**Kick-off: remote water chiller unit for a drinking fountain**

Schools and small offices want cold water from wall fountains that have no room for cooling inside. We will sell fitters a separate chiller that stands out of sight in a wall recess, plumbed between the cold main and the fountain.

**Use**
- Cool at least 3 L/h from 27 °C to 10 °C in a 32 °C room.
- The first drinkers take up to 0.5 L in one go and expect it cold. An open fountain draws about 2 L/min.
- Mains pressure is up to 6.9 bar. Nothing may burst at three times that.
- Wetted parts must be lead-free and fit for drinking water. Any other working fluid must be kept from the water by two separate walls.
- No condensation may drip into the wall in a damp summer.

**Fit**
- The recess gives 430 mm width, 225 mm depth and 375 mm height, including everything that sticks out. It is open only at the front, so all cooling air comes and goes there.
- One fitter carries it: 16 kg at most.
- Water connections are 3/8 in (9.5 mm) tube for compression fittings. Supply is 115 V, 60 Hz from a 15 A breaker, with earth, through 1/2 in trade-size conduit (22.2 mm hole).
- The fitter must be able to empty it from the front, in place.
- A 12 mm test finger must not reach moving, hot or live parts once it is installed.

**Business**
- 2,000 a year, at a factory cost of US$280 or less.
- We are a sheet-metal and refrigeration shop. There is no money for dedicated metal press tools, and only two people are qualified to braze.

**Design reasoning**

**What has to be cooled, and when**

The brief's 3 L/h through 17 K is 3/3600 × 4186 × 17 = 59 W. I design for 3.8 L/h, which is 75 W, and allow a little over 80 W with leakage through the insulation.

A through-flow cooler would have to work at the fountain's rate: 2/60 × 4186 × 17 = 2.4 kW of cooling. That is 40 times the average load, for a few seconds at a time. So I store cold water and let a small machine recover between drinks. A sealed 1/20 hp R-134a compressor drawing 1.7 A is a stock item and suits our trade.

The tank stays full at mains pressure and the fountain's own valve stops the flow, so the unit needs no pump or water valve.

**Fitting the recess**

I want the tank upright, so that warm water can stay above cold. Stacking it over the compressor is tempting, but the compressor's top is 177 mm above the floor. A 172 mm tank with 20 mm of foam at each end brings that to 389 mm, over the 375 mm limit before any pipe is added. Side by side, the compressor, 189 mm over its feet, and a 119 mm foam block take 308 mm of a 381 mm cabinet, leaving room for the wiring end. The cabinet is 178 mm deep and 305 mm high.

The sheet is 1 mm galvanised steel, 1.2 mm for the base. The six faces come to about 0.48 m², so 1.5 mm sheet would add up to 0.48 × 0.5 × 7.85 = 1.9 kg and use most of the mass margin. Stainless would cost perhaps $3/kg more, or $11 a unit, on surfaces nobody sees. With a $280 aim I leave it out.

**A tank that keeps the two fluids apart**

A coil inside the water would cool well, but leaves one wall between refrigerant and drink. I wind it outside: 1.2 mm of stainless 304 and 0.7 mm of copper then separate them. The shell is 76.2 mm stock tube. Its hoop stress is 0.69 × 36.9/1.2 = 21 MPa.

The heads govern. A flat clamped disc across the bore would see 0.75 × 0.69 × (36.1/2)² = 169 MPa at 2 mm thick, and 489 MPa at the shell's 1.2 mm. So the heads are 2 mm, with a 16 mm outside corner radius that shortens the flat. I estimate about 100 MPa, to be proved by a burst test. The tank holds 0.69 L.

The evaporator is 15.5 turns of 6.35 mm copper, 4.0 m long, soft soldered to the shell. Refrigerant enters at the top and leaves at the bottom, so oil drains from the coil; the vapour then carries it up the suction line to the compressor.

Warm water enters high and a dip tube draws from 8 mm above the floor. Because that outlet would trap air on filling, the dip tube has a 1.2 mm bleed hole 5 mm below the top head. The hole has (1.2/7.9)² = 2% of the tube's area, so it hardly warms the drink.

With an open inlet tube alone, the 0.68 m/s jet at 2 L/min would stir the whole tank, and 0.5 L from 7 °C storage would average about 13 °C. So a diffuser, a 1 mm stainless disc, lies across the top head 8 mm below the inlet. A blank band stops the jet, and 20 holes of 8 mm, 1,005 mm² in all, let the water down at 33 mm/s. Water at 27 °C is 0.34% lighter than at 7 °C, so at that speed it sinks only about 0.033²/(2 × 9.81 × 0.0034) = 0.016 m before it floats. Even if the whole upper half mixed, the drink would be 0.345 L at 7 °C and 0.155 L at about 11 °C, which makes 8 °C.

With two brazers, I want few joints. Each water tube is one length of soft copper from the tank to the fitter's connection, with no union between. The drain tube leaves the floor of the tank and comes out through the front, under a brass compression cap.

Two moulded polystyrene halves close round the tank, coil, capillary coil and cold joints. The foam is 11 mm thick in front of the tank. Sealant stops the suction-line and sensor passages, and a foam sleeve covers the suction line where it is still cold.

**Air through one face**

The condenser has ten passes of steel tube with 62 welded wires, about 0.12 m² in all. In still air, at roughly 10 W/m²K, shedding even 100 W would take 80 K above the room. It needs a fan.

With one open face, intake and exhaust must be kept apart. A baffle at 224 mm height divides the machine bay, and a 111 mm fan lifts air through its 124 mm orifice. Air enters through 240 slots low in the front screen (24,960 mm²), passes the condenser and compressor, and leaves through 64 slots at the top (6,656 mm²). A blank band of 27 mm lies between. I estimate 0.018 m³/s. Carrying 130 W of electrical input and 75 W from the water, that air warms by 205/(1.2 × 1005 × 0.018) = 9 K. The slots are 4 mm wide.

The rear half of the orifice is a separate plate. With it off, the fan, motor and bracket come out through the back.

**Control and movement**

A bought thermostat, 7–13 °C and rated 6 A, switches compressor and fan together. Its bulb sits in a well under the tank, where the outgoing water is drawn. The compressor stands on four rubber mounts. The suction and discharge lines are long open loops, so that it can sway with little strain on the brazed ends.

**Making it**

At 2,000 a year without press tools, panels and brackets are laser cut and folded. The bends have an inside radius of one thickness. The screen's repeated slots suit a standard rectangular punch in the turret press. Tank heads are spun, the diffuser is laser cut, the shell is sawn, and collars, reducer and fan hub are turned. Refrigerant lines are CNC bent. The foam is steam moulded with 1.5° of draft; that mould is the one large dedicated tool I accept, because the block must fit closely round the pipes.

Compressor, relay, motor, thermostat, drier, mounts, drain cap and fasteners are bought.

**Order of assembly**

The diffuser is tacked into the top head, the tank is welded, the drain tube and sensor well go on, the coil slides on from above, and the other pipes follow. All these joints are made and leak tested before foam hides them. Condenser, drier, compressor, partition and baffle go on the base, and the tank slides in from the rear. The last refrigerant joints are then at the open electrical end.

The water tubes still stand straight, so the front-and-top panel can drop over them. Only then are they bent down over a hand former and sleeved. The sensing bulb, fan unit, orifice plate and wiring follow, then the rear, access and junction-box covers.

**Check against the brief**

- Space: met. Over screw heads, drain cap and sleeved tubes it measures 389 × 201 × 337 mm, within 430 × 225 × 375 mm.
- Mass: met on paper. Adding up the pieces gives about 13.8 kg of the 16 kg allowed, and the specification carries that figure.
- 3 L/h at 10 °C in a 32 °C room: to be tested. I estimate about 90 W for the coil and 86 W for the capillary. The compressor's capacity must still be read off its maker's curve; too little calls for a larger one.
- First 0.5 L cold: to be tested. With half of the 0.69 L mixed, the sum above gives about 8 °C from 7 °C storage. To stay within 10 °C on that sum, the tank must be just under 9 °C or colder when the drink begins.
- 2 L/min: the 7.9 mm bore gives 0.68 m/s; pressure loss to be tested.
- 6.9 bar and three times that: to be tested; the heads decide it. At 20.7 bar they see about 300 MPa, past 304's yield (205 MPa) but short of its tensile strength (515 MPa). If one bursts, they must be thicker.
- Two walls and drinking-water materials: met by stainless, copper, lead-free filler and lead-free brass.
- Condensation: to be tested in a hot, damp room. It is missed at the drain cap: bare brass on a copper tube of cold water sweats, so it needs a foam cover, which isn't in the model yet.
- Test finger: met once installed: the slots are 4 mm wide, and the largest hole left open, the thermostat's, is 11 mm. Until the conduit is fitted, its hole gives access to the terminals.
- Water, conduit and supply interfaces: met, at 9.5 mm, 22.2 mm and 115 V, with an M4 earth stud. The fitter pushes the foam sleeves back to reach the tube ends.
- Front drain: met, with the supply shut and the fountain's valve open to let air in.
- Cost: not costed, so US$280 isn't shown; parts and labour must be priced before release. Galvanised sheet, stock tube and bought refrigeration parts serve it.
- Shop limits: met. No press tools (the screen's slots need only a standard turret punch), and no brazed unions in the water tubes. The 12 brazed joints in a unit, and the sealing of its charging tube, come to a little over 50 a working day for each brazer, or about nine minutes each in eight hours.

Some weak spots stay open, and the second can't go out as it stands. The diffuser rests on sums alone: if a 0.5 L draw at 2 L/min, begun at the coldest setting just before the compressor cuts in, then still averages over 10 °C, the tank must grow or the thermostat must switch within a narrower band. Whether the thermostat always cuts out at its coldest setting is to be tested. If it doesn't, ice can split the tank beside live parts, so a second, fixed thermostat on the top head, clear of the coil and where water close to freezing rises, must stop the compressor in series with the first. That need is missed so far: its exact place and setting are to be found by test, and its leads need a sealed way out through the foam. In a tight recess some warm exhaust will return to the intake, so the front must stay well ventilated. Cooling must be proved in a recess of the brief's size; if it falls short, a lip on the screen's blank band must part the two streams. One baffle screw scores the foam by 4 mm, above the tank, so the foam needs a groove there. Setting the thermostat or servicing the fan means drawing the unit out.

For the buyer: the model that follows still has a single thermostat. Please don't release it for production until the second and the drain cap's foam cover are drawn in and tested, and the diffuser is tested too.

design.py (build123d, millimetres) builds the pieces and their assembly, and ends with product, the parts list, where each made piece names the folder of its shop programs. Its other words: bodies: what moves as one, the first standing still; joins: how the copies of a body hold; joints: a tree, each at 0 in the pose drawn; holds_by: the pair that keeps a setting, or hand, or load; cables: drawn only; order: each copy with the way it comes from, and how far; show: about six seconds of the product at work; set: formed after fitting; along: threaded on before the wire is fixed; in_place: wound, tied or threaded where it sits; yearly: how many are made in a year; spec: the ratings, loads, sizes and flows of such a product; turn: leaves its place by turning. Part 1 of 2:

FILE: design.py
"""Remote water chiller for a drinking fountain: 115 V, R-134a, 3.8 L/h.

x runs from the window face to the rear, y from the electrical end to the tank end.
"""
from math import cos, radians, sin, tan

from build123d import *


# Cabinet
DEPTH, LENGTH, HEIGHT = 178, 381, 305
T, BASE_T = 1, 1.2  # sheet; bends have an inside radius of one thickness
DECK, FOOT_LIP = 17, 10
BASE_SCREW_Z, ACCESS_BOTTOM = 6.5, 11
FLANGE, TOP_FLANGE = 18, 14
END_BEND = 3 * T  # y at which the end flanges leave their panels
CLEAR, PILOT = 5.2, 3.2  # for No. 8 tapping screws, which are made for sheet of this thickness
WINDOW_W, WINDOW_H, WINDOW_R, WINDOW_Y, WINDOW_Z = 225, 260, 14, 133.5, 160
SCREEN_YS, SCREEN_ZS, SCREEN_FLANGE = (2 * T, 281), (DECK + 0.5, 302), 15
TOP_SCREW_Z, LOW_SCREW_Z = 296.5, DECK + 5
SLOT_W, SLOT_L, SLOT_PITCH = 4, 26, (5.5, 29)
SLOT_FIELDS = (((0, -40.5), (40, 6)), ((22, 99.5), (32, 2)))  # air inlet, outlet: middle from the window's, columns and rows
LEFT_TAB_XS, LEFT_SCREW_XS = (14, DEPTH - 14), (30, DEPTH - 30)
BASE_SCREW_YS = (38, LENGTH / 2, LENGTH - 38)
SIDE_SCREW_ZS = (78, 234)
PARTITION_Y, PARTITION_TOP, PARTITION_FLANGE = 259, HEIGHT - 2 * T, 22
PARTITION_SCREW_Y, PARTITION_SCREW_ZS = 271, (77, 244)
CONDUIT_D, CONDUIT_Y = 22.2, 25  # 1/2 in trade-size conduit
BOX_W, BOX_D, BOX_H = 54, 48, 100
COVER_W, COVER_H = 90, 104
COVER_SPAN = 68
LABEL_W, LABEL_L, LABEL_T, LABEL_R, LABEL_AT = 28, 144, 0.25, 2, (158, 208, HEIGHT)

# Tank
TANK_X, TANK_Y, TANK_BOTTOM, TANK_TOP = 59, 320, 66, 238
TANK_D, TANK_T, HEAD_T, HEAD_R, HEAD_SKIRT = 76.2, 1.2, 2, 16, 8  # the skirts are butt welded to the shell, flush outside
SHELL_L = TANK_TOP - TANK_BOTTOM - 2 * (HEAD_R + HEAD_SKIRT)
PLAY = 0.1  # on the diameter, in every brazed socket
SOCKET = 8  # depth of a brazed socket
COLLAR_D, COLLAR_SPIGOT, COLLAR_HOLE = 14, 12.4, 12.5  # welded into the heads, for the water tubes
DRAIN_X, WELL_X, WELL_L, WELL_CHANNEL = -15, -6, 30, 6  # under the bottom head, from the tank's axis
FOAM_FRONT, FOAM_REAR = 2.5 - TANK_X, DEPTH - 1.5 - TANK_X  # from the tank's axis: the block fills its bay
FOAM_T, FOAM_TOP, FOAM_BEVEL, FOAM_DRAFT, CAVITY_R = 59.5, 285, 25, 1.5, 45.5
RECESS_X, RECESS_ZS = 88, (50, 200)  # in the block's rear, for suction line and sensing tube
PAD_XS, PAD_TOP = (35, 100), HEIGHT - 1.5  # on the block, under the cabinet's top
TAIL_SLOT, SLOT_DEPTH, SEAL_L = 16, 46, 6

# Tubes: outside diameter, wall
WATER = (9.5, 0.8)  # 3/8 in, for compression fittings
QUARTER, SUCTION, DISCHARGE, CAPILLARY = (6.35, 0.7), (7.94, 0.75), (4.76, 0.7), (1.6, 0.5)

# Water connections
PORT_PITCH, PORT_HOLE, PORT_LEAN = 30, 27, 2.5
INLET_Z, DIP_Z, BLEED_D, BLEED_Z = 226, 76, 1.2, TANK_TOP - HEAD_T - 5
DIFFUSER_Z, DIFFUSER_T, DIFFUSER_HOLE, DIFFUSER_PITCH = 217, 1, 8, 10.5  # in the top head's skirt, clear of its weld to the shell
TAIL_R, TAIL_ARCH, TAIL_FALL, TAIL_END_Y = 32, 20, 10, 74  # arch above the top; fall in degrees
SLEEVE, SLEEVE_START = (24, 7.25), FOAM_TOP
BAND_W, BAND_T, BAND_Y = 19, 0.3, 222
TAIL_Z = HEIGHT + SLEEVE[0] / 2 + BAND_T
DRAIN_Z, DRAIN_R, DRAIN_OUT, DRAIN_OPENING, DRAIN_SPAN = 41, 19, 12, 38, 50
DRAIN_PLATE_W, DRAIN_PLATE_H = 64, 46

# Refrigerant circuit
COIL_R, COIL_PITCH, COIL_TURNS, COIL_Z = (TANK_D + QUARTER[0] + PLAY) / 2, 7, 15.5, 97
COIL_TOP = COIL_Z + COIL_PITCH * COIL_TURNS
JOINT_X, RUN_X, RUN_Z, SUCTION_R = 118, 164, 180, 16  # the coil's tails end inside the foam; the suction line runs over the compressor's shoulder
SUCTION_SLEEVE, SUCTION_SLEEVE_Y = (22, 7), 50
CAPILLARY_OFFSET, CAPILLARY_ENTRY = (SUCTION[0] + CAPILLARY[0]) / 2, 18  # its ends reach well past the braze
CAPILLARY_COIL_X, CAPILLARY_COIL_R, CAPILLARY_TURNS = 63, 12, 33  # from the tank's axis, in a pocket of the foam
CAPILLARY_R, CAPILLARY_RISE = SUCTION_R - CAPILLARY_OFFSET, COIL_TOP - CAPILLARY_OFFSET - COIL_Z
REDUCER_SPIGOT, REDUCER_BORE = QUARTER[0] - 2 * QUARTER[1] - PLAY, CAPILLARY[0] + PLAY
REDUCER_COLLAR, REDUCER_CHAMFER = 4, 0.4
CONDENSER_X, CONDENSER_YS, CONDENSER_Z, CONDENSER_END_X = 13, (20, 244), 34, 36
PASSES, PASS_PITCH = 10, 20
CONDENSER_TOP = CONDENSER_Z + (PASSES - 1) * PASS_PITCH
WIRE_D, WIRE_OVER, WIRE_PITCH, WIRES, WELD_SINK = 2, 6, 6, 33, 0.03
WIRE_L = CONDENSER_TOP - CONDENSER_Z + 2 * WIRE_OVER
WIRE_YS = [sum(CONDENSER_YS) / 2 + (i - (WIRES - 1) / 2) * WIRE_PITCH for i in range(WIRES)]
WIRE_OFFSET = (QUARTER[0] + WIRE_D) / 2 - WELD_SINK
LEG_X, LEG_YS = CONDENSER_X + QUARTER[0] / 2 - WELD_SINK, (81, 183)
LEG_W, LEG_FOOT, LEG_HOLE, LEG_TAB, LEG_TAB_HOLE = 15, 26, 19, 14, 8
DRIER_D, DRIER_L, DRIER_X = 19, 80, CONDENSER_END_X - SOCKET
POT_X, POT_Y, POT_Z, POT_W, POT_L, POT_H = 100, 128, DECK + 10, 125, 170, 150  # compressor
POT_MOUNTS, POT_FOOT_T = (101.6, 165), 3  # 4 x 6.5 in mounting pattern
SUCTION_STUB, DISCHARGE_STUB = (143, 32, 70), (122, 230, 130)  # their mouths open to the rear
DISCHARGE_XS, DISCHARGE_Z = (138, 52), 190  # the line crosses behind the compressor, and comes back along its front
MOUNT_H, MOUNT_NECK, WASHER_T = 18, 16, 1.6

# Fan and wiring
MOTOR_AT, MOTOR_STUDS, MOTOR_STUD_L = (POT_X, 150, 256), 38, 25
BRACKET_T, BRACKET_XS, BRACKET_LEG, BRACKET_FOOT = 1.5, (-22, 34), 30, 52
BRACKET_HOLES = ((6, -42), (-8, 42), (20, 42))  # from the motor's axis
FAN_D, FAN_BLADES, FAN_PITCH, FAN_DISC, FAN_ARM, FAN_ROOT, FAN_Z = 110, 6, 30, 36, 10, 22, 220
BAFFLE_Y, BAFFLE_Z, BAFFLE_TOP, BAFFLE_FLANGE, ORIFICE_D = 64, 224, HEIGHT - 3, 30, 124
GATE_LAP = 18  # the rear half of the orifice is a plate of its own, which lets the fan out
HUB_D, HUB_L, HUB_SPIGOT, HUB_RIVET, HUB_RIVET_H, HUB_BORE = 14, 10, 8, 9.5, 0.8, 4.03
HUB_SPIGOT_L = 2.2  # before it is riveted
CONTROL_X, CONTROL_Y, CONTROL_Z, CONTROL_D, CONTROL_SPAN, CONTROL_HOLE = 149, 13, 262, 30, 28, 11
RELAY_AT, RELAY_W, RELAY_D, RELAY_H = (POT_X, POT_Y - POT_L / 2 - 3, 88), 34, 26, 50
RELAY_WALL, RELAY_ROOM, LEAD_D = 2, 30, 2.4  # its cover; room over it for the push-on sleeves
STRIP_AT, STRIP_H, STRIP_PITCH, STRIP_WIRE_Z = (-10, -50), 6.4, 8, 3.4  # in the junction box
EARTH_AT, RING_T, LOCK_T, NUT_H = (14, -55), 0.75, 0.5, 3.2
GROMMET_HOLE, SENSOR_X, SENSOR_Z, FAN_LEAD_X, FAN_LEAD_Z = 12, 160, 182, 123, 288


def on_front(y, z):
    return Location((0, y, z), (0, -90, 0))


def on_rear(y, z):
    return Location((DEPTH, y, z), (0, 90, 0))


def on_end(x, z, y=0):
    return Location((x, y, z), (90, 0, 0))


# Where the fasteners stand; a piece's holes are drawn from the same places
COVER_Z = HEIGHT - T - COVER_H / 2
FRONT_SCREWS = [on_front(y, BASE_SCREW_Z) for y in BASE_SCREW_YS] + [on_front(PARTITION_SCREW_Y, z) for z in PARTITION_SCREW_ZS]
SCREEN_SCREWS = [on_front(WINDOW_Y, z) for z in (LOW_SCREW_Z, TOP_SCREW_Z)]
DRAIN_SCREWS = [on_front(TANK_Y + s * DRAIN_SPAN / 2, DRAIN_Z) for s in (-1, 1)]
END_SCREWS = [on_end(x, z) for x in (FLANGE / 2, DEPTH - FLANGE / 2) for z in SIDE_SCREW_ZS]
COVER_SCREWS = [on_end((DEPTH + s * COVER_SPAN) / 2, COVER_Z, -T) for s in (-1, 1)]
REAR_SCREWS = [on_rear(y, BASE_SCREW_Z) for y in BASE_SCREW_YS] + [on_rear(PARTITION_Y - PARTITION_FLANGE / 2, z) for z in PARTITION_SCREW_ZS]
GATE_SCREWS = [on_rear(MOTOR_AT[1] + s * (ORIFICE_D + GATE_LAP) / 2, BAFFLE_Z - 10) for s in (-1, 1)]
REAR_SCREWS += [on_rear(y, TOP_SCREW_Z) for y in BASE_SCREW_YS[::2]] + GATE_SCREWS
LEFT_SCREWS = [Location((x, LENGTH, z), (-90, 0, 0)) for x in LEFT_SCREW_XS for z in (BASE_SCREW_Z, TOP_SCREW_Z)]
FAN_SCREWS = [Pos(MOTOR_AT[0] + x, MOTOR_AT[1] + y, HEIGHT) for x, y in BRACKET_HOLES]
LEG_SCREWS = [Pos(LEG_X + LEG_HOLE, y, DECK + BASE_T) for y in LEG_YS]
BAFFLE_SCREWS = [Pos(LEG_X + LEG_TAB_HOLE, y, BAFFLE_Z + T) for y in LEG_YS]
BAFFLE_SCREWS += [on_end(x, BAFFLE_Z + 20, PARTITION_Y - T) for x in (14, 150)]
MOUNTS = [Pos(POT_X, POT_Y, DECK) * p for p in GridLocations(*POT_MOUNTS, 2, 2)]
PORTS = [Pos(TANK_X + s * PORT_PITCH / 2, TANK_Y, 0) for s in (-1, 1)]  # outlet, inlet
CONTROL = on_end(CONTROL_X, CONTROL_Z, CONTROL_Y)
CONTROL_EARS = [Pos(0, s * CONTROL_SPAN / 2, 0) for s in (-1, 1)]
BOX = Pos(DEPTH / 2, END_BEND, HEIGHT - T)
STRIP, EARTH = on_end(*STRIP_AT, BOX_D - T), on_end(*EARTH_AT, BOX_D - T)
STRIP_SCREWS = [STRIP * Pos(s * STRIP_PITCH / 2, 0, 0) for s in (-1, 1)]
BOX_GROMMET = Pos(0, BOX_D / 2, T - BOX_H)
WELL = Location((WELL_X, 0, TANK_BOTTOM - DISCHARGE[0] / 2), (0, 90, 0))  # from the tank's axis
SENSOR_GROMMET, FAN_GROMMET = on_end(SENSOR_X, WELL.position.Z, PARTITION_Y), on_end(FAN_LEAD_X, FAN_LEAD_Z, BAFFLE_Y)
COLLARS = [Pos(TANK_X + DRAIN_X, TANK_Y, TANK_BOTTOM)] + [p * Location((0, 0, TANK_TOP), (180, 0, 0)) for p in PORTS]

ON_BASE = (Align.CENTER, Align.CENTER, Align.MIN)
HANGING = (Align.CENTER, Align.CENTER, Align.MAX)


def bent_sheet(axis, span, points, t=T):
    """Sheet of one section along an axis; points run clockwise round its outer face."""
    plane = {Axis.X: Plane.YZ, Axis.Y: Plane.XZ, Axis.Z: Plane.XY}[axis]
    plane = plane.offset(span[0] * plane.z_dir.dot(axis.direction))
    with BuildPart() as sheet:
        with BuildSketch(plane):
            with BuildLine():
                Polyline(points)
                offset(amount=t, side=Side.RIGHT, kind=Kind.INTERSECTION)
            make_face()
        extrude(amount=span[1] - span[0], dir=axis.direction)
        for corner in points[1:-1]:
            for nearest, radius in ((1, t), (0, 2 * t)):  # inside, outside
                fillet(sheet.edges().filter_by(axis).sort_by_distance(plane.from_local_coords(corner))[nearest], radius)
    return sheet.part


def bent_line(points, radius):
    with BuildLine() as line:
        FilletPolyline(points, radius=radius)
    return line.wire()


def tube(size, *runs):
    """A tube along its centre line, which may be several runs end to end."""
    d, wall = size
    with BuildPart() as pipe:
        heading = runs[0] % 0
        for run in runs:
            coiled = run.edges()[0].geom_type == GeomType.BSPLINE
            with BuildSketch(Plane(run @ 0, z_dir=heading if coiled else run % 0)):
                Circle(d / 2)
                if wall < d / 2:
                    Circle(d / 2 - wall, mode=Mode.SUBTRACT)
            sweep(path=run, is_frenet=coiled)
            heading = run % 1
    return pipe.part


def ring(outer, inner, length):
    with BuildPart() as piece:
        with BuildSketch():
            Circle(outer / 2)
            Circle(inner / 2, mode=Mode.SUBTRACT)
        extrude(amount=length)
    return piece.part


def cut_tube(size, length):
    return ring(size[0], size[0] - 2 * size[1], length)


# ---- Cabinet: the large panels have their origin at the cabinet's corner

def make_base():
    front, rear, left = T, DEPTH - T, LENGTH - T
    with BuildPart() as base:
        add(bent_sheet(Axis.Y, (2 * T, left - 2 * BASE_T), [(front + FOOT_LIP, 0), (front, 0), (front, DECK), (rear, DECK), (rear, 0), (rear - FOOT_LIP, 0)], BASE_T))
        add(bent_sheet(Axis.X, LEFT_TAB_XS, [(left - 10, DECK), (left, DECK), (left, T)], BASE_T))
        with Locations(*FRONT_SCREWS, *REAR_SCREWS, *LEFT_SCREWS, *LEG_SCREWS):
            Hole(PILOT / 2, 3)
        with Locations(*MOUNTS):
            Hole(3.3, 3)  # for M6 bolts
    return base.part


def make_front_panel():
    rear, left = DEPTH - T, LENGTH - T
    with BuildPart() as panel:
        add(bent_sheet(Axis.Y, (END_BEND, left - 2 * T), [(0, 0), (0, HEIGHT), (rear - 2 * T, HEIGHT)]))
        with Locations((0, LENGTH, 0)):
            Box(T, 10, HEIGHT - 3 * T, align=(Align.MIN, Align.MAX, Align.MIN))  # the front runs on over the left wall's corner
        add(bent_sheet(Axis.X, LEFT_TAB_XS, [(left - 10, HEIGHT), (left, HEIGHT), (left, HEIGHT - TOP_FLANGE)]))
        add(bent_sheet(Axis.Y, (6, LENGTH - 4), [(rear - 10, HEIGHT), (rear, HEIGHT), (rear, HEIGHT - TOP_FLANGE)]))
        add(bent_sheet(Axis.X, (4, rear - 5), [(T, HEIGHT - TOP_FLANGE), (T, HEIGHT), (10, HEIGHT)]))
        add(bent_sheet(Axis.Z, (DECK + T, HEIGHT - TOP_FLANGE - T), [(FLANGE, T), (0, T), (0, 10)]))
        with BuildSketch(Plane.YZ):
            with Locations((WINDOW_Y, WINDOW_Z)):
                RectangleRounded(WINDOW_W, WINDOW_H, WINDOW_R)
            with Locations((TANK_Y, DRAIN_Z)):
                Circle(DRAIN_OPENING / 2)
        extrude(amount=T, mode=Mode.SUBTRACT)
        with Locations(*[p * Pos(0, -PORT_LEAN, HEIGHT) for p in PORTS]):  # the tails lean where they pass
            Hole(PORT_HOLE / 2, T)
        with Locations((DEPTH / 2, CONDUIT_Y, HEIGHT)):
            Hole(CONDUIT_D / 2, T)
        with Locations(*FRONT_SCREWS, *SCREEN_SCREWS, *DRAIN_SCREWS, *FAN_SCREWS):
            Hole(CLEAR / 2, T)
        with Locations(*END_SCREWS, *REAR_SCREWS, *LEFT_SCREWS):
            Hole(PILOT / 2, 3)
    return panel.part


def make_rear_panel():
    top = HEIGHT - 2 * T
    with BuildPart() as panel:
        add(bent_sheet(Axis.Z, (0, top), [(3 * T, LENGTH), (DEPTH, LENGTH), (DEPTH, END_BEND)]))
        add(bent_sheet(Axis.Z, (DECK + T, top), [(T, LENGTH - TOP_FLANGE), (T, LENGTH), (10, LENGTH)]))
        add(bent_sheet(Axis.Z, (DECK + T, HEIGHT - TOP_FLANGE - T), [(DEPTH, 10), (DEPTH, T), (DEPTH - FLANGE, T)]))
        with Locations(*REAR_SCREWS, *LEFT_SCREWS):
            Hole(CLEAR / 2, T)
        with Locations(*END_SCREWS):
            Hole(PILOT / 2, 3)
    return panel.part


def make_access_panel():
    with BuildPart() as panel:
        with BuildSketch(Plane.XZ):
            with Locations((0, ACCESS_BOTTOM)):
                Rectangle(DEPTH, HEIGHT - T - ACCESS_BOTTOM, align=Align.MIN)
            with Locations((DEPTH / 2, HEIGHT - T)):
                Rectangle(BOX_W, 2 * BOX_H, mode=Mode.SUBTRACT)  # opens the junction box
            fillet(vertices(), 1.5)
            with Locations((CONTROL_X, CONTROL_Z)):
                Circle(CONTROL_HOLE / 2, mode=Mode.SUBTRACT)
        extrude(amount=-T)
        with Locations(*END_SCREWS):
            Hole(CLEAR / 2, T)
        with Locations(*COVER_SCREWS):
            Hole(PILOT / 2, 3)
    return panel.part


def make_box_cover():
    with BuildPart() as cover:
        with BuildSketch():
            RectangleRounded(COVER_W, COVER_H, 2)
            with GridLocations(COVER_SPAN, 0, 2, 1):
                Circle(CLEAR / 2, mode=Mode.SUBTRACT)
        extrude(amount=T)
    return cover.part


def make_junction_box():
    side, corner = BOX_W / 2, 2 * T
    with BuildPart() as box:
        add(bent_sheet(Axis.Z, (corner - BOX_H, -corner), [(-side, 0), (-side, BOX_D), (side, BOX_D), (side, 0)]))
        add(bent_sheet(Axis.X, (corner - side, side - corner), [(0, 0), (BOX_D, 0), (BOX_D, -BOX_H), (0, -BOX_H)]))
        for places, d in (([(0, CONDUIT_Y - END_BEND, 0)], CONDUIT_D + 0.8), ([BOX_GROMMET], GROMMET_HOLE), ([EARTH], 4), (STRIP_SCREWS, 1.7)):
            with Locations(*places):
                Hole(d / 2, T)
    return box.part


def make_partition():
    """A Z: its rear flange turns away from the tank, which slides in from the rear."""
    front, rear, span = 2 * T, DEPTH - T, (DECK, PARTITION_TOP)
    with BuildPart() as partition:
        add(bent_sheet(Axis.Z, span, [(rear - 10, PARTITION_Y), (front, PARTITION_Y), (front, PARTITION_Y + PARTITION_FLANGE)]))
        add(bent_sheet(Axis.Z, span, [(rear - 20, PARTITION_Y + T), (rear, PARTITION_Y + T), (rear, PARTITION_Y - PARTITION_FLANGE)]))
        with Locations((DEPTH, PARTITION_Y, RUN_Z)):
            Box(52, 60, SUCTION_SLEEVE[0] + 2, mode=Mode.SUBTRACT)  # the suction line passes here, in its sleeve
        with Locations((DEPTH, PARTITION_Y, HEIGHT)):
            Box(24, 60, 2 * TOP_FLANGE + 2, mode=Mode.SUBTRACT)  # clears the top's rear flange
        with Locations(*FRONT_SCREWS, *REAR_SCREWS, *BAFFLE_SCREWS):
            Hole(PILOT / 2, 4)
        with Locations(SENSOR_GROMMET):
            Hole(GROMMET_HOLE / 2, T)
    return partition.part


def make_baffle():
    """Room air comes in below it, through the condenser; the fan lifts it, and it leaves by the top of the window."""
    rear, top, (x, y, _) = DEPTH - 2 * T, BAFFLE_Z + T, MOTOR_AT
    reach = ORIFICE_D / 2 + GATE_LAP
    with BuildPart() as baffle:
        add(bent_sheet(Axis.X, (2.5, rear - 2 * T), [(PARTITION_Y, BAFFLE_Z + BAFFLE_FLANGE), (PARTITION_Y, BAFFLE_Z), (BAFFLE_Y, BAFFLE_Z), (BAFFLE_Y, BAFFLE_TOP)]))
        add(bent_sheet(Axis.Y, (y - reach, y + reach), [(rear - 10, top), (rear, top), (rear, top - FLANGE)]))
        with Locations((x, y, BAFFLE_Z)):
            Box(DEPTH, ORIFICE_D, 3 * FLANGE, align=(Align.MIN, Align.CENTER, Align.CENTER), mode=Mode.SUBTRACT)  # the fan's way in
        for places, d in (([(x, y, BAFFLE_Z)], ORIFICE_D), ([FAN_GROMMET], GROMMET_HOLE), (BAFFLE_SCREWS, CLEAR), (GATE_SCREWS, PILOT)):
            with Locations(*places):
                Hole(d / 2, 4)
    return baffle.part


def make_orifice_plate():
    """Lies on the baffle and shuts the orifice behind the fan; two of the rear panel's screws clamp it."""
    rear, top, (x, y, _) = DEPTH - T, BAFFLE_Z + 2 * T, MOTOR_AT
    reach = ORIFICE_D / 2 + GATE_LAP
    with BuildPart() as plate:
        add(bent_sheet(Axis.Y, (y - reach, y + reach), [(x, top), (rear, top), (rear, top - T - FLANGE)]))
        for places, d in (([(x, y, top)], ORIFICE_D), (GATE_SCREWS, CLEAR)):
            with Locations(*places):
                Hole(d / 2, 3)
    return plate.part

SCREEN = Pos(T, WINDOW_Y, WINDOW_Z) * Location(Plane.YZ)


def make_screen():
    """Its origin is the middle of the window. Screws hold all four edges. A blank band parts the air inlet from the outlet above it."""
    (near, far), span = [y - WINDOW_Y for y in SCREEN_YS], [z - WINDOW_Z for z in SCREEN_ZS]
    with BuildPart() as screen:
        add(bent_sheet(Axis.Y, span, [(far, 0), (near, 0), (near, SCREEN_FLANGE)]))
        for places, d in ((SCREEN_SCREWS, PILOT), (FRONT_SCREWS + END_SCREWS, CLEAR)):
            with Locations([SCREEN.inverse() * p for p in places]):
                Hole(d / 2, 4)
        for middle, count in SLOT_FIELDS:
            with Locations(middle), GridLocations(*SLOT_PITCH, *count):
                Box(SLOT_W, SLOT_L, 3 * T, mode=Mode.SUBTRACT)
    return screen.part


def make_drain_plate():
    with BuildPart() as plate:
        with BuildSketch():
            RectangleRounded(DRAIN_PLATE_H, DRAIN_PLATE_W, 3)
            Circle(WATER[0] / 2 + 0.5, mode=Mode.SUBTRACT)
            with GridLocations(0, DRAIN_SPAN, 1, 2):
                Circle(PILOT / 2, mode=Mode.SUBTRACT)
        extrude(amount=T)
    return plate.part

def make_label():
    with BuildPart() as label:
        with BuildSketch():
            RectangleRounded(LABEL_W, LABEL_L, LABEL_R)
        extrude(amount=LABEL_T)
    return label.part


# ---- Water side

def tank_head(*hole_xs):
    """A dished head, crown on z = 0 and skirt up."""
    with BuildPart() as head:
        Cylinder(TANK_D / 2, HEAD_R + HEAD_SKIRT, align=ON_BASE)
        fillet(head.edges().sort_by(Axis.Z)[0], HEAD_R)
        offset(amount=-HEAD_T, openings=head.faces().sort_by(Axis.Z)[-1])
        with Locations([(x, 0, 0) for x in hole_xs]):
            Hole(COLLAR_HOLE / 2, 2 * HEAD_T)
    return head.part


def make_top_head():
    return tank_head(-PORT_PITCH / 2, PORT_PITCH / 2)


def make_diffuser():
    """Lies under the inlet: a blank band stops the jet, and the holes on both sides let the water down slowly."""
    with BuildPart() as diffuser:
        with BuildSketch():
            Circle(TANK_D / 2 - HEAD_T)
            with Locations((-PORT_PITCH / 2, 0)):
                Circle(WATER[0] / 2 + 0.75, mode=Mode.SUBTRACT)  # the dip tube passes here
            with Locations((0, -1.5 * DIFFUSER_PITCH), (0, 1.5 * DIFFUSER_PITCH)), GridLocations(DIFFUSER_PITCH, DIFFUSER_PITCH, 5, 2):
                Circle(DIFFUSER_HOLE / 2, mode=Mode.SUBTRACT)
        extrude(amount=DIFFUSER_T)
    return diffuser.part


def make_bottom_head():
    return tank_head(DRAIN_X)


def make_tank_shell():
    return cut_tube((TANK_D, TANK_T), SHELL_L)


def make_collar():
    """Its shoulder is z = 0, on the head's crown; the spigot is welded flush on the wet side."""
    with BuildPart() as collar:
        Cylinder(COLLAR_D / 2, SOCKET - HEAD_T, align=HANGING)
        Cylinder(COLLAR_SPIGOT / 2, HEAD_T, align=ON_BASE)
        Hole((WATER[0] + PLAY) / 2)
    return collar.part


def make_sensor_well():
    return cut_tube(DISCHARGE, WELL_L)


def drain_line():
    drop = DRAIN_Z - TANK_BOTTOM
    return bent_line([(DRAIN_X, 0, HEAD_T), (DRAIN_X, 0, drop), (-TANK_X - DRAIN_OUT, 0, drop)], DRAIN_R)


def make_drain_tube():
    return tube(WATER, drain_line())


def tail_line(start):
    """Up from the height start, over an arch and along the cabinet's top, which is z = 0."""
    corner = TAIL_ARCH - TAIL_R + TAIL_R * tan(radians(45 + TAIL_FALL / 2))
    level = TAIL_Z - HEIGHT
    landing = (corner - level) / tan(radians(TAIL_FALL))
    return bent_line([(0, 0, start - HEIGHT), (0, 0, corner), (0, -landing, level), (0, TAIL_END_Y - TANK_Y, level)], TAIL_R)


def make_inlet_tube():
    """One length of soft copper from the tank to the installer's fitting."""
    return tube(WATER, tail_line(INLET_Z))


def make_dip_tube():
    """The outlet, from the tank's floor to the installer's fitting."""
    with BuildPart() as pipe:
        add(tube(WATER, tail_line(DIP_Z)))
        with Locations(on_end(0, BLEED_Z - HEIGHT, -WATER[0] / 2)):
            Hole(BLEED_D / 2, 2 * WATER[1])  # lets the air out from under the top head; it lies clear of the collar's braze
    return pipe.part


def make_sleeve():
    return tube(SLEEVE, tail_line(SLEEVE_START))


def foam_block(side):
    """Half of the block, on the tank's axis: side is 1 for the half at +y, -1 for the other. The cabinet traps it on all six sides."""
    with BuildPart() as block:
        with BuildSketch(Plane.XZ):
            with Locations((FOAM_FRONT, DECK)):
                Rectangle(FOAM_REAR - FOAM_FRONT, FOAM_TOP - DECK, align=Align.MIN)
            with Locations((RECESS_X, RECESS_ZS[0])):
                Rectangle(DEPTH, RECESS_ZS[1] - RECESS_ZS[0], align=Align.MIN, mode=Mode.SUBTRACT)
            with Locations((FOAM_FRONT, DRAIN_Z)):
                Rectangle(18, 22, mode=Mode.SUBTRACT)  # clears the drain screws
        extrude(amount=-side * FOAM_T, taper=FOAM_DRAFT)
        with BuildSketch(Plane.XZ):
            with Locations((PAD_XS[0], PAD_TOP)):
                Rectangle(PAD_XS[1] - PAD_XS[0], 30, align=(Align.MIN, Align.MAX))
        extrude(amount=-side * (FOAM_T - 15), taper=FOAM_DRAFT)
        with Locations([Location((x, side * FOAM_T, 0), (0, 0, 45)) for x in (FOAM_FRONT, FOAM_REAR)]):
            Box(FOAM_BEVEL * 2**0.5, FOAM_BEVEL * 2**0.5, HEIGHT, align=ON_BASE, mode=Mode.SUBTRACT)
    return block.part


def tail_slot(side, length):
    """Lets a half pass over the coil's tail and its joint, which lie on z = 0."""
    with BuildPart() as slot:
        with BuildSketch(Plane.XZ):
            Rectangle(length, TAIL_SLOT, align=(Align.MIN, Align.CENTER))
        extrude(amount=-side * SLOT_DEPTH, taper=FOAM_DRAFT)
    return slot.part


def pocket(radius, low, high, corner):
    """A round room in the foam, with its ends coned for draft."""
    with BuildPart() as room:
        with BuildSketch(Plane.XZ) as section:
            Polygon((0, low - 0.5), (radius, low + 0.5), (radius, high - 0.5), (0, high + 0.5), align=None)
            fillet(section.vertices().group_by(Axis.X)[-1], corner)
        revolve(axis=Axis.Z)
    return room.part


def insulation(side, tail_z, slot_length):
    with BuildPart() as half:
        add(foam_block(side))
        add(pocket(CAVITY_R, TANK_BOTTOM, TANK_TOP, HEAD_R), mode=Mode.SUBTRACT)
        with Locations((CAPILLARY_COIL_X, 0, 0)):
            add(pocket(CAPILLARY_COIL_R + CAPILLARY[0] / 2 + 0.1, COIL_Z, COIL_TOP + 4, 2), mode=Mode.SUBTRACT)  # holds the capillary's coil
        with Locations([Pos(-TANK_X, -TANK_Y, 0) * p for p in COLLARS]):
            add(pocket(COLLAR_D / 2 + 1, -SOCKET, 4, 1), mode=Mode.SUBTRACT)
        with Locations([(s * PORT_PITCH / 2, 0, TANK_TOP) for s in (-1, 1)]):
            Cylinder(WATER[0] / 2, FOAM_TOP, align=ON_BASE, mode=Mode.SUBTRACT)  # close on the tubes, to steady them
        with Locations(WELL * Pos(0, 0, -4)):
            Cylinder(WELL_CHANNEL / 2, DEPTH, align=ON_BASE, mode=Mode.SUBTRACT)
        with Locations((0, 0, TANK_BOTTOM)):
            add(tube((WATER[0], WATER[0]), drain_line()), mode=Mode.SUBTRACT)
        with Locations((0, 0, tail_z)):
            add(tail_slot(side, slot_length), mode=Mode.SUBTRACT)
    return half.part


def make_left_insulation():
    return insulation(1, COIL_Z, FOAM_REAR)


def make_right_insulation():
    return insulation(-1, COIL_TOP, CAPILLARY_COIL_X + CAPILLARY_COIL_R + 4)


def make_sealant():
    """Stops the slot round suction line and capillary, so that damp air stays off the cold tank."""
    with BuildPart() as sealant:
        add(tail_slot(1, FOAM_REAR))
        with Locations((RECESS_X - 1.5 - SEAL_L / 2, 0, 0)):
            Box(SEAL_L, 2 * FOAM_T, TAIL_SLOT, mode=Mode.INTERSECT)
        with Locations(Location((0, COIL_R, 0), (0, 90, 0))):
            Hole(SUCTION[0] / 2, DEPTH)
        with Locations((-TANK_X, -TANK_Y, -COIL_Z)):
            add(tube((2, 1), bent_line(CAPILLARY_ROUTE[-3:], CAPILLARY_R)), mode=Mode.SUBTRACT)
    return sealant.part


# ---- Refrigerant circuit, each line with its origin at its first point

def line_from(points, radius):
    return bent_line([Vector(p) - Vector(points[0]) for p in points], radius)


CONDENSER_IN = (CONDENSER_END_X, CONDENSER_YS[0], CONDENSER_TOP)
# Both lines are long and open loops, so that the compressor can sway on its mounts
DISCHARGE_ROUTE = [(DISCHARGE_STUB[0] - SOCKET, *DISCHARGE_STUB[1:]), (DISCHARGE_XS[0], *DISCHARGE_STUB[1:]),
                   *[(x, DISCHARGE_STUB[1], DISCHARGE_Z) for x in DISCHARGE_XS],
                   (DISCHARGE_XS[1], *CONDENSER_IN[1:]), (CONDENSER_END_X - SOCKET, *CONDENSER_IN[1:])]
LOW_TAIL_Y, HIGH_TAIL_Y = TANK_Y + COIL_R, TANK_Y - COIL_R
SUCTION_ROUTE = [(JOINT_X - SOCKET, LOW_TAIL_Y, COIL_Z), (RUN_X, LOW_TAIL_Y, COIL_Z), (RUN_X, LOW_TAIL_Y, RUN_Z),
                 (RUN_X, SUCTION_STUB[1], RUN_Z), (RUN_X, *SUCTION_STUB[1:]), (SUCTION_STUB[0] - SOCKET, *SUCTION_STUB[1:])]
SLEEVE_ROUTE = [(TANK_X + RECESS_X, LOW_TAIL_Y, COIL_Z), *SUCTION_ROUTE[1:3], (RUN_X, SUCTION_SLEEVE_Y, RUN_Z)]
LEAD_X, LEAD_Z, SPARE_X = RUN_X - CAPILLARY_OFFSET, COIL_Z + CAPILLARY_OFFSET, TANK_X + CAPILLARY_COIL_X + CAPILLARY_COIL_R
CAPILLARY_ROUTE = [(DRIER_X + DRIER_L - CAPILLARY_ENTRY, CONDENSER_YS[0], CONDENSER_Z), (LEAD_X, CONDENSER_YS[0], CONDENSER_Z),
                   (LEAD_X, SUCTION_STUB[1], SUCTION_STUB[2] + 40), (LEAD_X, SUCTION_STUB[1], RUN_Z), (LEAD_X, LOW_TAIL_Y, RUN_Z),
                   (LEAD_X, LOW_TAIL_Y, LEAD_Z), (SPARE_X, LOW_TAIL_Y, LEAD_Z), (SPARE_X, TANK_Y, LEAD_Z)]
CAPILLARY_END = [(SPARE_X, TANK_Y, COIL_TOP), (SPARE_X, HIGH_TAIL_Y, COIL_TOP), (JOINT_X - CAPILLARY_ENTRY, HIGH_TAIL_Y, COIL_TOP)]


def condenser_line():
    """Passes from the top down, with both ends turned to the rear at the electrical end."""
    r, back = PASS_PITCH / 2, CONDENSER_X - CONDENSER_END_X
    near, far = r, CONDENSER_YS[1] - CONDENSER_YS[0] - r
    with BuildLine() as line:
        run = Line((0, 0, 0), (back + r, 0, 0))
        turn = TangentArc(run @ 1, (back, near, 0), tangent=run % 1)
        for i in range(PASSES):
            run = Line(turn @ 1, (back, near if i % 2 else far, -i * PASS_PITCH))
            step = (r, -r, 0) if i == PASSES - 1 else (0, 0, -PASS_PITCH)
            turn = TangentArc(run @ 1, run @ 1 + step, tangent=run % 1)
        Line(turn @ 1, (0, 0, CONDENSER_Z - CONDENSER_TOP))
    return line.wire()


def make_condenser_tube():
    return tube(QUARTER, condenser_line())


def make_condenser_wire():
    with BuildPart() as wire:
        Cylinder(WIRE_D / 2, WIRE_L, align=ON_BASE)
    return wire.part


def make_condenser_leg():
    top = BAFFLE_Z - DECK
    with BuildPart() as leg:
        add(bent_sheet(Axis.Y, (-LEG_W / 2, LEG_W / 2), [(LEG_FOOT, 0), (0, 0), (0, top), (LEG_TAB, top)], BASE_T))
        with Locations((LEG_HOLE, 0, 0)):
            Hole(CLEAR / 2, BASE_T)
        with Locations((LEG_TAB_HOLE, 0, top)):
            Hole(PILOT / 2, BASE_T)
    return leg.part


def evaporator_runs():
    tail = Vector(JOINT_X - TANK_X, 0, 0)
    coil = Helix(COIL_PITCH, COIL_TOP - COIL_Z, COIL_R).rotate(Axis.Z, 90)
    return Line(coil @ 0 + tail, coil @ 0), coil, Line(coil @ 1, coil @ 1 + tail)


def make_evaporator():
    return tube(QUARTER, *evaporator_runs())


def capillary_runs():
    """From the drier along the suction line, up a coil in the foam and into the evaporator: 3.2 m of 0.6 bore."""
    lead = line_from(CAPILLARY_ROUTE, [SUCTION_R] * 4 + [CAPILLARY_R] * 2)
    coil = Helix(CAPILLARY_RISE / CAPILLARY_TURNS, CAPILLARY_RISE, CAPILLARY_COIL_R, lefthand=True)
    coil = Pos(lead @ 1 - (CAPILLARY_COIL_R, 0, 0)) * coil
    return lead, coil, Pos(coil @ 1) * line_from(CAPILLARY_END, CAPILLARY_R)


def make_capillary():
    return tube(CAPILLARY, *capillary_runs())


def discharge_line():
    return line_from(DISCHARGE_ROUTE, 12)


def make_discharge_line():
    return tube(DISCHARGE, discharge_line())


def suction_line():
    return line_from(SUCTION_ROUTE, SUCTION_R)


def make_suction_line():
    return tube(SUCTION, suction_line())


def make_suction_sleeve():
    """Covers the line until the capillary has warmed it past the dew point."""
    return tube(SUCTION_SLEEVE, line_from(SLEEVE_ROUTE, SUCTION_R))


def make_reducer():
    """Takes the capillary into the evaporator; its shoulder is z = 0."""
    with BuildPart() as reducer:
        Cylinder(QUARTER[0] / 2, REDUCER_COLLAR, align=HANGING)
        Cylinder(REDUCER_SPIGOT / 2, SOCKET, align=ON_BASE)
        chamfer(reducer.edges().sort_by(Axis.Z)[-1], REDUCER_CHAMFER)
        Hole(REDUCER_BORE / 2)
    return reducer.part


# ---- Fan and brackets

def make_fan_bracket():
    """A stirrup, with a leg on each side of the motor; its shelf carries the motor's feet on z = 0."""
    t, leg, top = BRACKET_T, BRACKET_LEG, HEIGHT - T - MOTOR_AT[2]
    with BuildPart() as bracket:
        add(bent_sheet(Axis.X, BRACKET_XS, [(leg, 10), (leg, -t), (-leg, -t), (-leg, 10)], t))
        add(bent_sheet(Axis.X, BRACKET_XS, [(leg - t, 5), (leg - t, top), (BRACKET_FOOT, top)], t))
        mirror(about=Plane.XZ)
        with Locations((-7.5, 0, 0)):
            Box(60, 29.6, 2 * t, align=(Align.MIN, Align.CENTER, Align.CENTER), mode=Mode.SUBTRACT)  # the motor's bearing bridge and coil
        with GridLocations(0, MOTOR_STUDS, 1, 2):
            Hole(2.25, t)
        with Locations([p.position - MOTOR_AT for p in FAN_SCREWS]):
            Hole(PILOT / 2, 3)
    return bracket.part


def make_fan_blade():
    """Six flat arms, each with a wing bent up on its trailing side: it blows upward."""
    edge, tip, stub = FAN_ARM / 2, FAN_D / 2, 3
    slope = Vector(0, cos(radians(FAN_PITCH)), sin(radians(FAN_PITCH)))
    with BuildPart(mode=Mode.PRIVATE) as blade:
        add(bent_sheet(Axis.X, (FAN_ROOT, tip), [(edge + stub * slope.Y, stub * slope.Z), (edge, 0), (1 - edge, 0)]))
        with BuildSketch(Plane((0, edge, 0), x_dir=(1, 0, 0), z_dir=Vector(1, 0, 0).cross(slope))) as wing:
            Polygon((FAN_ROOT, stub), (tip, stub), (tip - 10, 34), (FAN_ROOT, 15), align=None)
            fillet(wing.vertices().sort_by(Axis.Y)[-2:], 6)
        extrude(amount=T)
    with BuildPart() as fan:
        with BuildSketch():
            Circle(FAN_DISC / 2)
            with PolarLocations(FAN_ROOT, FAN_BLADES):
                Rectangle(10, FAN_ARM - 2)  # necks
            Circle(HUB_SPIGOT / 2 + 0.1, mode=Mode.SUBTRACT)
        extrude(amount=T)
        with PolarLocations(0, FAN_BLADES):
            add(blade.part)
    return fan.part


def make_fan_hub(riveted=True):
    """Its shoulder is z = 0; the spigot is riveted over the blade."""
    with BuildPart() as hub:
        Cylinder(HUB_D / 2, HUB_L, align=HANGING)
        Cylinder(HUB_SPIGOT / 2, T if riveted else HUB_SPIGOT_L, align=ON_BASE)
        if riveted:
            with Locations((0, 0, T)):
                Cylinder(HUB_RIVET / 2, HUB_RIVET_H, align=ON_BASE)
        Hole(HUB_BORE / 2)
        with Locations(Location((0, 0, -HUB_L / 2), (0, 90, 0))):
            Hole(2, HUB_D)  # tapped M4 for the set screw
    return hub.part


def make_control_bracket():
    """The cold control seats on z = 0, from below; the flange lies on the junction box."""
    box_side = (DEPTH + BOX_W) / 2 - CONTROL_X
    with BuildPart() as bracket:
        add(bent_sheet(Axis.Y, (-24, 24), [(box_side, -20), (box_side, BASE_T), (18, BASE_T)], BASE_T))
        Hole(5, BASE_T)
        with Locations(*CONTROL_EARS):
            Hole(2.25, BASE_T)
    return bracket.part


# ---- Bought units, by their outsides

RELAY_PINS = [Location((x, 0, z), (90, 0, 0)) for x, z in ((-6, -4), (6, -4), (0, 7))]
RELAY_TABS = {name + str(row): (x, -y, RELAY_H / 2) for name, x in (("L", -12), ("C", 0), ("N", 12)) for row, y in ((1, 19), (2, 7))}
ANCHOR = (0, -RELAY_D / 2, RELAY_H / 2 + RELAY_ROOM + RELAY_WALL / 2)  # the slot in the cover that grips the leads
POT_EARTH = (-28, -POT_L / 2, 100)
TAB = (6.3, 0.8, 8)  # 6.3 mm push-on tab


def make_compressor():
    with BuildPart() as pot:
        with BuildSketch():
            SlotOverall(POT_L, POT_W, rotation=90)
        extrude(amount=POT_H)
        fillet(pot.edges().group_by(Axis.Z)[-1], 40)
        fillet(pot.edges().group_by(Axis.Z)[0], 20)
        with BuildSketch(Plane.XY.offset(88)):
            SlotOverall(POT_L + 6, POT_W + 6, rotation=90)  # welded seam
        extrude(amount=5)
        with BuildSketch():
            RectangleRounded(POT_MOUNTS[0] + 24, POT_MOUNTS[1] + 24, 12)
            with GridLocations(*POT_MOUNTS, 2, 2):
                Circle(MOUNT_NECK / 2, mode=Mode.SUBTRACT)
        extrude(amount=POT_FOOT_T)
        for (d, _), mouth, root in ((SUCTION, SUCTION_STUB, (25, 12 - POT_L / 2)), (DISCHARGE, DISCHARGE_STUB, (0, POT_L / 2 - 5))):
            end = Vector(mouth) - (POT_X, POT_Y, POT_Z)
            add(tube((d + PLAY + 1.4, 0.7), bent_line([(*root, end.Z), (root[0], end.Y, end.Z), end], 10)))
        with Locations(on_end(-34, 75, -70)):
            Cylinder(QUARTER[0] / 2, 52, align=ON_BASE)  # charging tube, pinched and brazed: it points at the access panel
        with Locations(Vector(RELAY_AT) - (POT_X, POT_Y, POT_Z)):
            Box(RELAY_W, 10, 36, align=(Align.CENTER, Align.MIN, Align.CENTER))  # terminal fence
            with Locations(*RELAY_PINS):
                Cylinder(1.15, 9, align=ON_BASE)  # run, start and common pins
        with Locations(POT_EARTH):
            Box(TAB[0], 12, TAB[1], align=(Align.CENTER, Align.MIN, Align.CENTER))
    return pot.part


def make_relay():
    with BuildPart() as relay:
        Box(RELAY_W, RELAY_D, RELAY_H, align=(Align.CENTER, Align.MAX, Align.CENTER))
        fillet(relay.edges().filter_by(Axis.Y), 4)
        with Locations(*RELAY_PINS):
            Hole(1.14, 10)
        with Locations(*RELAY_TABS.values()):
            Box(*TAB, align=ON_BASE)
    return relay.part

def make_relay_cover():
    """Clips over the relay and its tabs; open toward the compressor."""
    with BuildPart() as cover:
        with Locations((0, 0, RELAY_ROOM / 2)):
            Box(RELAY_W + 2 * RELAY_WALL, RELAY_D + RELAY_WALL, RELAY_H + RELAY_ROOM + 2 * RELAY_WALL, align=(Align.CENTER, Align.MAX, Align.CENTER))
            fillet(cover.edges().filter_by(Axis.Y), 4)
            Box(RELAY_W, RELAY_D, RELAY_H + RELAY_ROOM, align=(Align.CENTER, Align.MAX, Align.CENTER), mode=Mode.SUBTRACT)
        with Locations(ANCHOR):
            Box(len(RELAY_TABS) * (LEAD_D + 0.2), LEAD_D, RELAY_WALL, mode=Mode.SUBTRACT)
    return cover.part


def make_mount():
    with BuildPart() as mount:
        Cylinder(11, MOUNT_H, align=ON_BASE)
        with Locations((0, 0, POT_Z - DECK)):
            add(ring(24, MOUNT_NECK, POT_FOOT_T), mode=Mode.SUBTRACT)
        chamfer(mount.edges().sort_by(Axis.Z)[-1], 2)
        Hole(3.2)
    return mount.part


def make_drier():
    r, inlet, outlet = DRIER_D / 2, (QUARTER[0] + PLAY) / 2, (CAPILLARY[0] + PLAY) / 2
    wall = [(inlet, 0), (inlet, SOCKET + 2), (r - 0.7, 18), (r - 0.7, DRIER_L - 20), (outlet, DRIER_L - SOCKET + 2), (outlet, DRIER_L)]
    with BuildPart() as drier:
        with BuildSketch(Plane.XZ):
            Polygon(*wall, *[(x + 0.7, z) for x, z in reversed(wall)], align=None)
        revolve(axis=Axis.Z)
    return drier.part


def make_drain_cap():
    """Nut, ferrule and blind body; the tube ends on z = 0."""
    with BuildPart() as cap:
        with BuildSketch():
            RegularPolygon(8, 6, major_radius=False)
        extrude(amount=-11.5)
        Cylinder(7, 2.5, align=ON_BASE)
        with BuildSketch(Plane.XY.offset(2.5)):
            RegularPolygon(7, 6, major_radius=False)
        extrude(amount=5)
        Cylinder(WATER[0] / 2 - 0.01, 12, align=HANGING, mode=Mode.SUBTRACT)
    return cap.part


def make_band():
    return ring(SLEEVE[0] + 2 * BAND_T, SLEEVE[0], BAND_W)


MOTOR_LEADS = [on_end(x, -18, -42.5) for x in (-4, 4)]


def make_motor():
    """Feet on z = 0, shaft and studs toward +z, coil at -y."""
    with BuildPart() as motor:
        with Locations((0, -8, -10)):
            Box(48, 51, 16)  # laminations
        with Locations((0, -28.7, -10)):
            Box(27.4, 27.6, 34)  # coil
        fillet(motor.edges().filter_by(Axis.Z), 3)
        with Locations((0, 0, -10)):
            Box(46, 13, 20)  # feet
            Box(29, 13, 34)  # bearing bridges
            Cylinder(7, 48)
            Cylinder(11.5, 30, mode=Mode.SUBTRACT)
        with GridLocations(MOTOR_STUDS, 0, 2, 1):
            Cylinder(2, MOTOR_STUD_L, align=ON_BASE)
        with Locations(*MOTOR_LEADS):
            Cylinder(LEAD_D / 2, 4, align=ON_BASE)  # its flying leads leave the coil here
        Hole(2.04)
    return motor.part

def make_rotor():
    with BuildPart() as rotor:
        with Locations((0, 0, -10)):
            Cylinder(11.2, 19)
        with Locations((0, 0, 2)):
            Cylinder(2, 76)
    return rotor.part


CONTROL_TABS = [(x, -22, -21) for x in (-10, 10)]


def make_cold_control():
    with BuildPart() as control:
        Box(36, 44, CONTROL_D, align=HANGING)
        fillet(control.edges().filter_by(Axis.Z), 3)
        Hole(3.05, 5)
        with Locations(*CONTROL_EARS):
            Hole(2, 7)
        with Locations([Location(p, (90, 0, 0)) for p in CONTROL_TABS]):
            Box(*TAB, align=ON_BASE)
    return control.part


SENSOR_ROUTE = [(CONTROL_X, CONTROL_Y + CONTROL_D, CONTROL_Z), (CONTROL_X, BAFFLE_Y - 10, CONTROL_Z), (CONTROL_X, BAFFLE_Y - 10, SENSOR_Z),
                (CONTROL_X, PARTITION_Y - 15, SENSOR_Z), (SENSOR_X, PARTITION_Y - 15, WELL.position.Z), (SENSOR_X, TANK_Y, WELL.position.Z),
                (TANK_X + WELL_X, TANK_Y, WELL.position.Z)]


def make_sensing_tube():
    line = line_from(SENSOR_ROUTE, 8)
    with BuildPart() as sensor:
        add(tube((1.5, 0.75), line))
        with Locations(Location(line @ 1, (0, 90, 0))):
            Cylinder(1.6, WELL_L, align=ON_BASE)  # bulb
    return sensor.part


def make_control_spindle():
    with BuildPart() as spindle:
        with Locations((0, 0, -5)):
            Cylinder(3, 15, align=ON_BASE)
        with Locations((0, 0, 10)):
            Box(6, 1.2, 4, mode=Mode.SUBTRACT)  # screwdriver slot
    return spindle.part


def make_terminal_strip():
    with BuildPart() as strip:
        Box(3 * STRIP_PITCH - 1, 16.5, STRIP_H, align=ON_BASE)
        with GridLocations(STRIP_PITCH, 8.4, 3, 2):
            Cylinder(3, 13, align=ON_BASE)
            with Locations((0, 0, 13)):
                Hole(2.2, 2)
        with Locations([on_end(i * STRIP_PITCH, STRIP_WIRE_Z) for i in (-1, 0, 1)]):
            Hole(1.4)
        with GridLocations(STRIP_PITCH, 0, 2, 1):
            Hole(1.35)
    return strip.part


def make_ring_terminal():
    with BuildPart() as terminal:
        Cylinder(4, RING_T, align=ON_BASE)
        Box(2.8, 7, RING_T, align=(Align.CENTER, Align.MAX, Align.MIN))
        with Locations(Location((0, -6.2, 1.65), (90, 0, 0))):
            add(ring(3.3, 1.8, 4.8))
        Hole(2.15)
    return terminal.part


def make_grommet():
    with BuildPart() as grommet:
        with Locations((0, 0, 1), (0, 0, -T - 1)):
            Cylinder(8, 2)
        fillet(grommet.edges().filter_by(GeomType.CIRCLE), 0.8)
        Cylinder(GROMMET_HOLE / 2, T, align=HANGING)
        Hole(4)
    return grommet.part


# ---- Standard fasteners

def make_screw(d, length, head, head_h, pointed=True):
    with BuildPart() as screw:
        Cylinder(head / 2, head_h, align=ON_BASE)
        fillet(screw.edges().sort_by(Axis.Z)[-1], 0.5 * head_h)
        Cylinder(d / 2, length, align=HANGING)
        chamfer(screw.edges().sort_by(Axis.Z)[0], 0.4 * d if pointed else 0.1 * d)
        with Locations((0, 0, head_h), Location((0, 0, head_h), (0, 0, 90))):
            Box(d, d / 5, head_h, mode=Mode.SUBTRACT)  # cross recess
    return screw.part


def make_set_screw():
    with BuildPart() as screw:
        Cylinder(2, 5, align=HANGING)
        chamfer(screw.edges().sort_by(Axis.Z)[0], 0.45)
        with BuildSketch():
            RegularPolygon(1, 6, major_radius=False)
        extrude(amount=-2, mode=Mode.SUBTRACT)
    return screw.part


def make_nut(d, flats, height, collar=0):
    with BuildPart() as nut:
        with BuildSketch():
            RegularPolygon(flats / 2, 6, major_radius=False)
        extrude(amount=height)
        if collar:
            Cylinder(0.47 * flats, height + collar, align=ON_BASE)  # holds the nylon insert
        Hole(d / 2)
    return nut.part


def make_bolt(d, length, flats, head_h):
    with BuildPart() as bolt:
        with BuildSketch():
            RegularPolygon(flats / 2, 6, major_radius=False)
        extrude(amount=head_h)
        Cylinder(d / 2, length, align=HANGING)
        chamfer(bolt.edges().sort_by(Axis.Z)[0], 0.1 * d)
    return bolt.part


def make_stud(d, length):
    with BuildPart() as stud:
        Cylinder(d / 2, length, align=ON_BASE)
    return stud.part


TANK = Pos(TANK_X, TANK_Y, 0)
MOTOR = Location(MOTOR_AT, (0, 180, -90))  # shaft down, coil to the rear
HUB = Location((*MOTOR_AT[:2], FAN_Z + T), (180, 0, 0))
REAR_WIRE_YS = [y for y in WIRE_YS if all(abs(y - leg) > LEG_W / 2 for leg in LEG_YS)]

if __name__ == "__main__":
    screw, short_screw, wire = make_screw(4.2, 9.5, 8, 3.4), make_screw(4.2, 6.5, 8, 3.4), make_condenser_wire()
    leg, mount, collar, grommet = make_condenser_leg(), make_mount(), make_collar(), make_grommet()
    sleeve, band = make_sleeve(), make_band()
    assembly = Compound(children=[
        Pos() * make_base(),  # Base-1
        Pos() * make_front_panel(),  # Front and top panel-1
        Pos() * make_rear_panel(),  # Rear and left panel-1
        Pos() * make_access_panel(),  # Access panel-1
        Pos() * make_partition(),  # Partition-1
        Pos() * make_baffle(),  # Baffle-1
        Pos() * make_orifice_plate(),  # Orifice plate-1
        BOX * make_junction_box(),  # Junction box-1
        on_end(DEPTH / 2, COVER_Z) * make_box_cover(),  # Box cover-1
        SCREEN * make_screen(),  # Screen-1
        Pos(2 * T, 0, 0) * on_front(TANK_Y, DRAIN_Z) * make_drain_plate(),  # Drain plate-1
        Pos(LABEL_AT) * make_label(),  # Label-1
        TANK * Pos(0, 0, TANK_BOTTOM + HEAD_R + HEAD_SKIRT) * make_tank_shell(),  # Tank shell-1
        TANK * Pos(0, 0, TANK_BOTTOM) * make_bottom_head(),  # Bottom head-1
        TANK * Pos(0, 0, TANK_TOP) * Rot(180, 0, 0) * make_top_head(),  # Top head-1
        TANK * Pos(0, 0, DIFFUSER_Z) * make_diffuser(),  # Diffuser-1
        *[p * collar for p in COLLARS],  # Collar
        TANK * Pos(0, 0, TANK_BOTTOM) * make_drain_tube(),  # Drain tube-1
        PORTS[0] * Pos(0, 0, HEIGHT) * make_dip_tube(),  # Dip tube-1
        PORTS[1] * Pos(0, 0, HEIGHT) * make_inlet_tube(),  # Inlet tube-1
        TANK * WELL * make_sensor_well(),  # Sensor well-1
        TANK * make_left_insulation(),  # Left insulation-1
        TANK * make_right_insulation(),  # Right insulation-1
        TANK * Pos(0, 0, COIL_Z) * make_sealant(),  # Sealant-1
        TANK * WELL * Pos(0, 0, RECESS_X - WELL_X - 2 * SEAL_L) * ring(WELL_CHANNEL, 1.5, 2 * SEAL_L),  # Sensor seal-1
        *[p * Pos(0, 0, HEIGHT) * sleeve for p in PORTS],  # Sleeve
        *[on_end(p.position.X, TAIL_Z, BAND_Y + BAND_W / 2) * band for p in PORTS],  # Band
        Pos(-DRAIN_OUT, 0, 0) * on_front(TANK_Y, DRAIN_Z) * make_drain_cap(),  # Drain cap-1
        TANK * Pos(0, 0, COIL_Z) * make_evaporator(),  # Evaporator-1
        Location((JOINT_X, HIGH_TAIL_Y, COIL_TOP), (0, -90, 0)) * make_reducer(),  # Reducer-1
        Pos(CAPILLARY_ROUTE[0]) * make_capillary(),  # Capillary-1
        Pos(SUCTION_ROUTE[0]) * make_suction_line(),  # Suction line-1
        Pos(SLEEVE_ROUTE[0]) * make_suction_sleeve(),  # Suction sleeve-1
        Pos(DISCHARGE_ROUTE[0]) * make_discharge_line(),  # Discharge line-1
        Location((DRIER_X, CONDENSER_YS[0], CONDENSER_Z), (0, 90, 0)) * make_drier(),  # Drier-1
        Pos(CONDENSER_IN) * make_condenser_tube(),  # Condenser tube-1
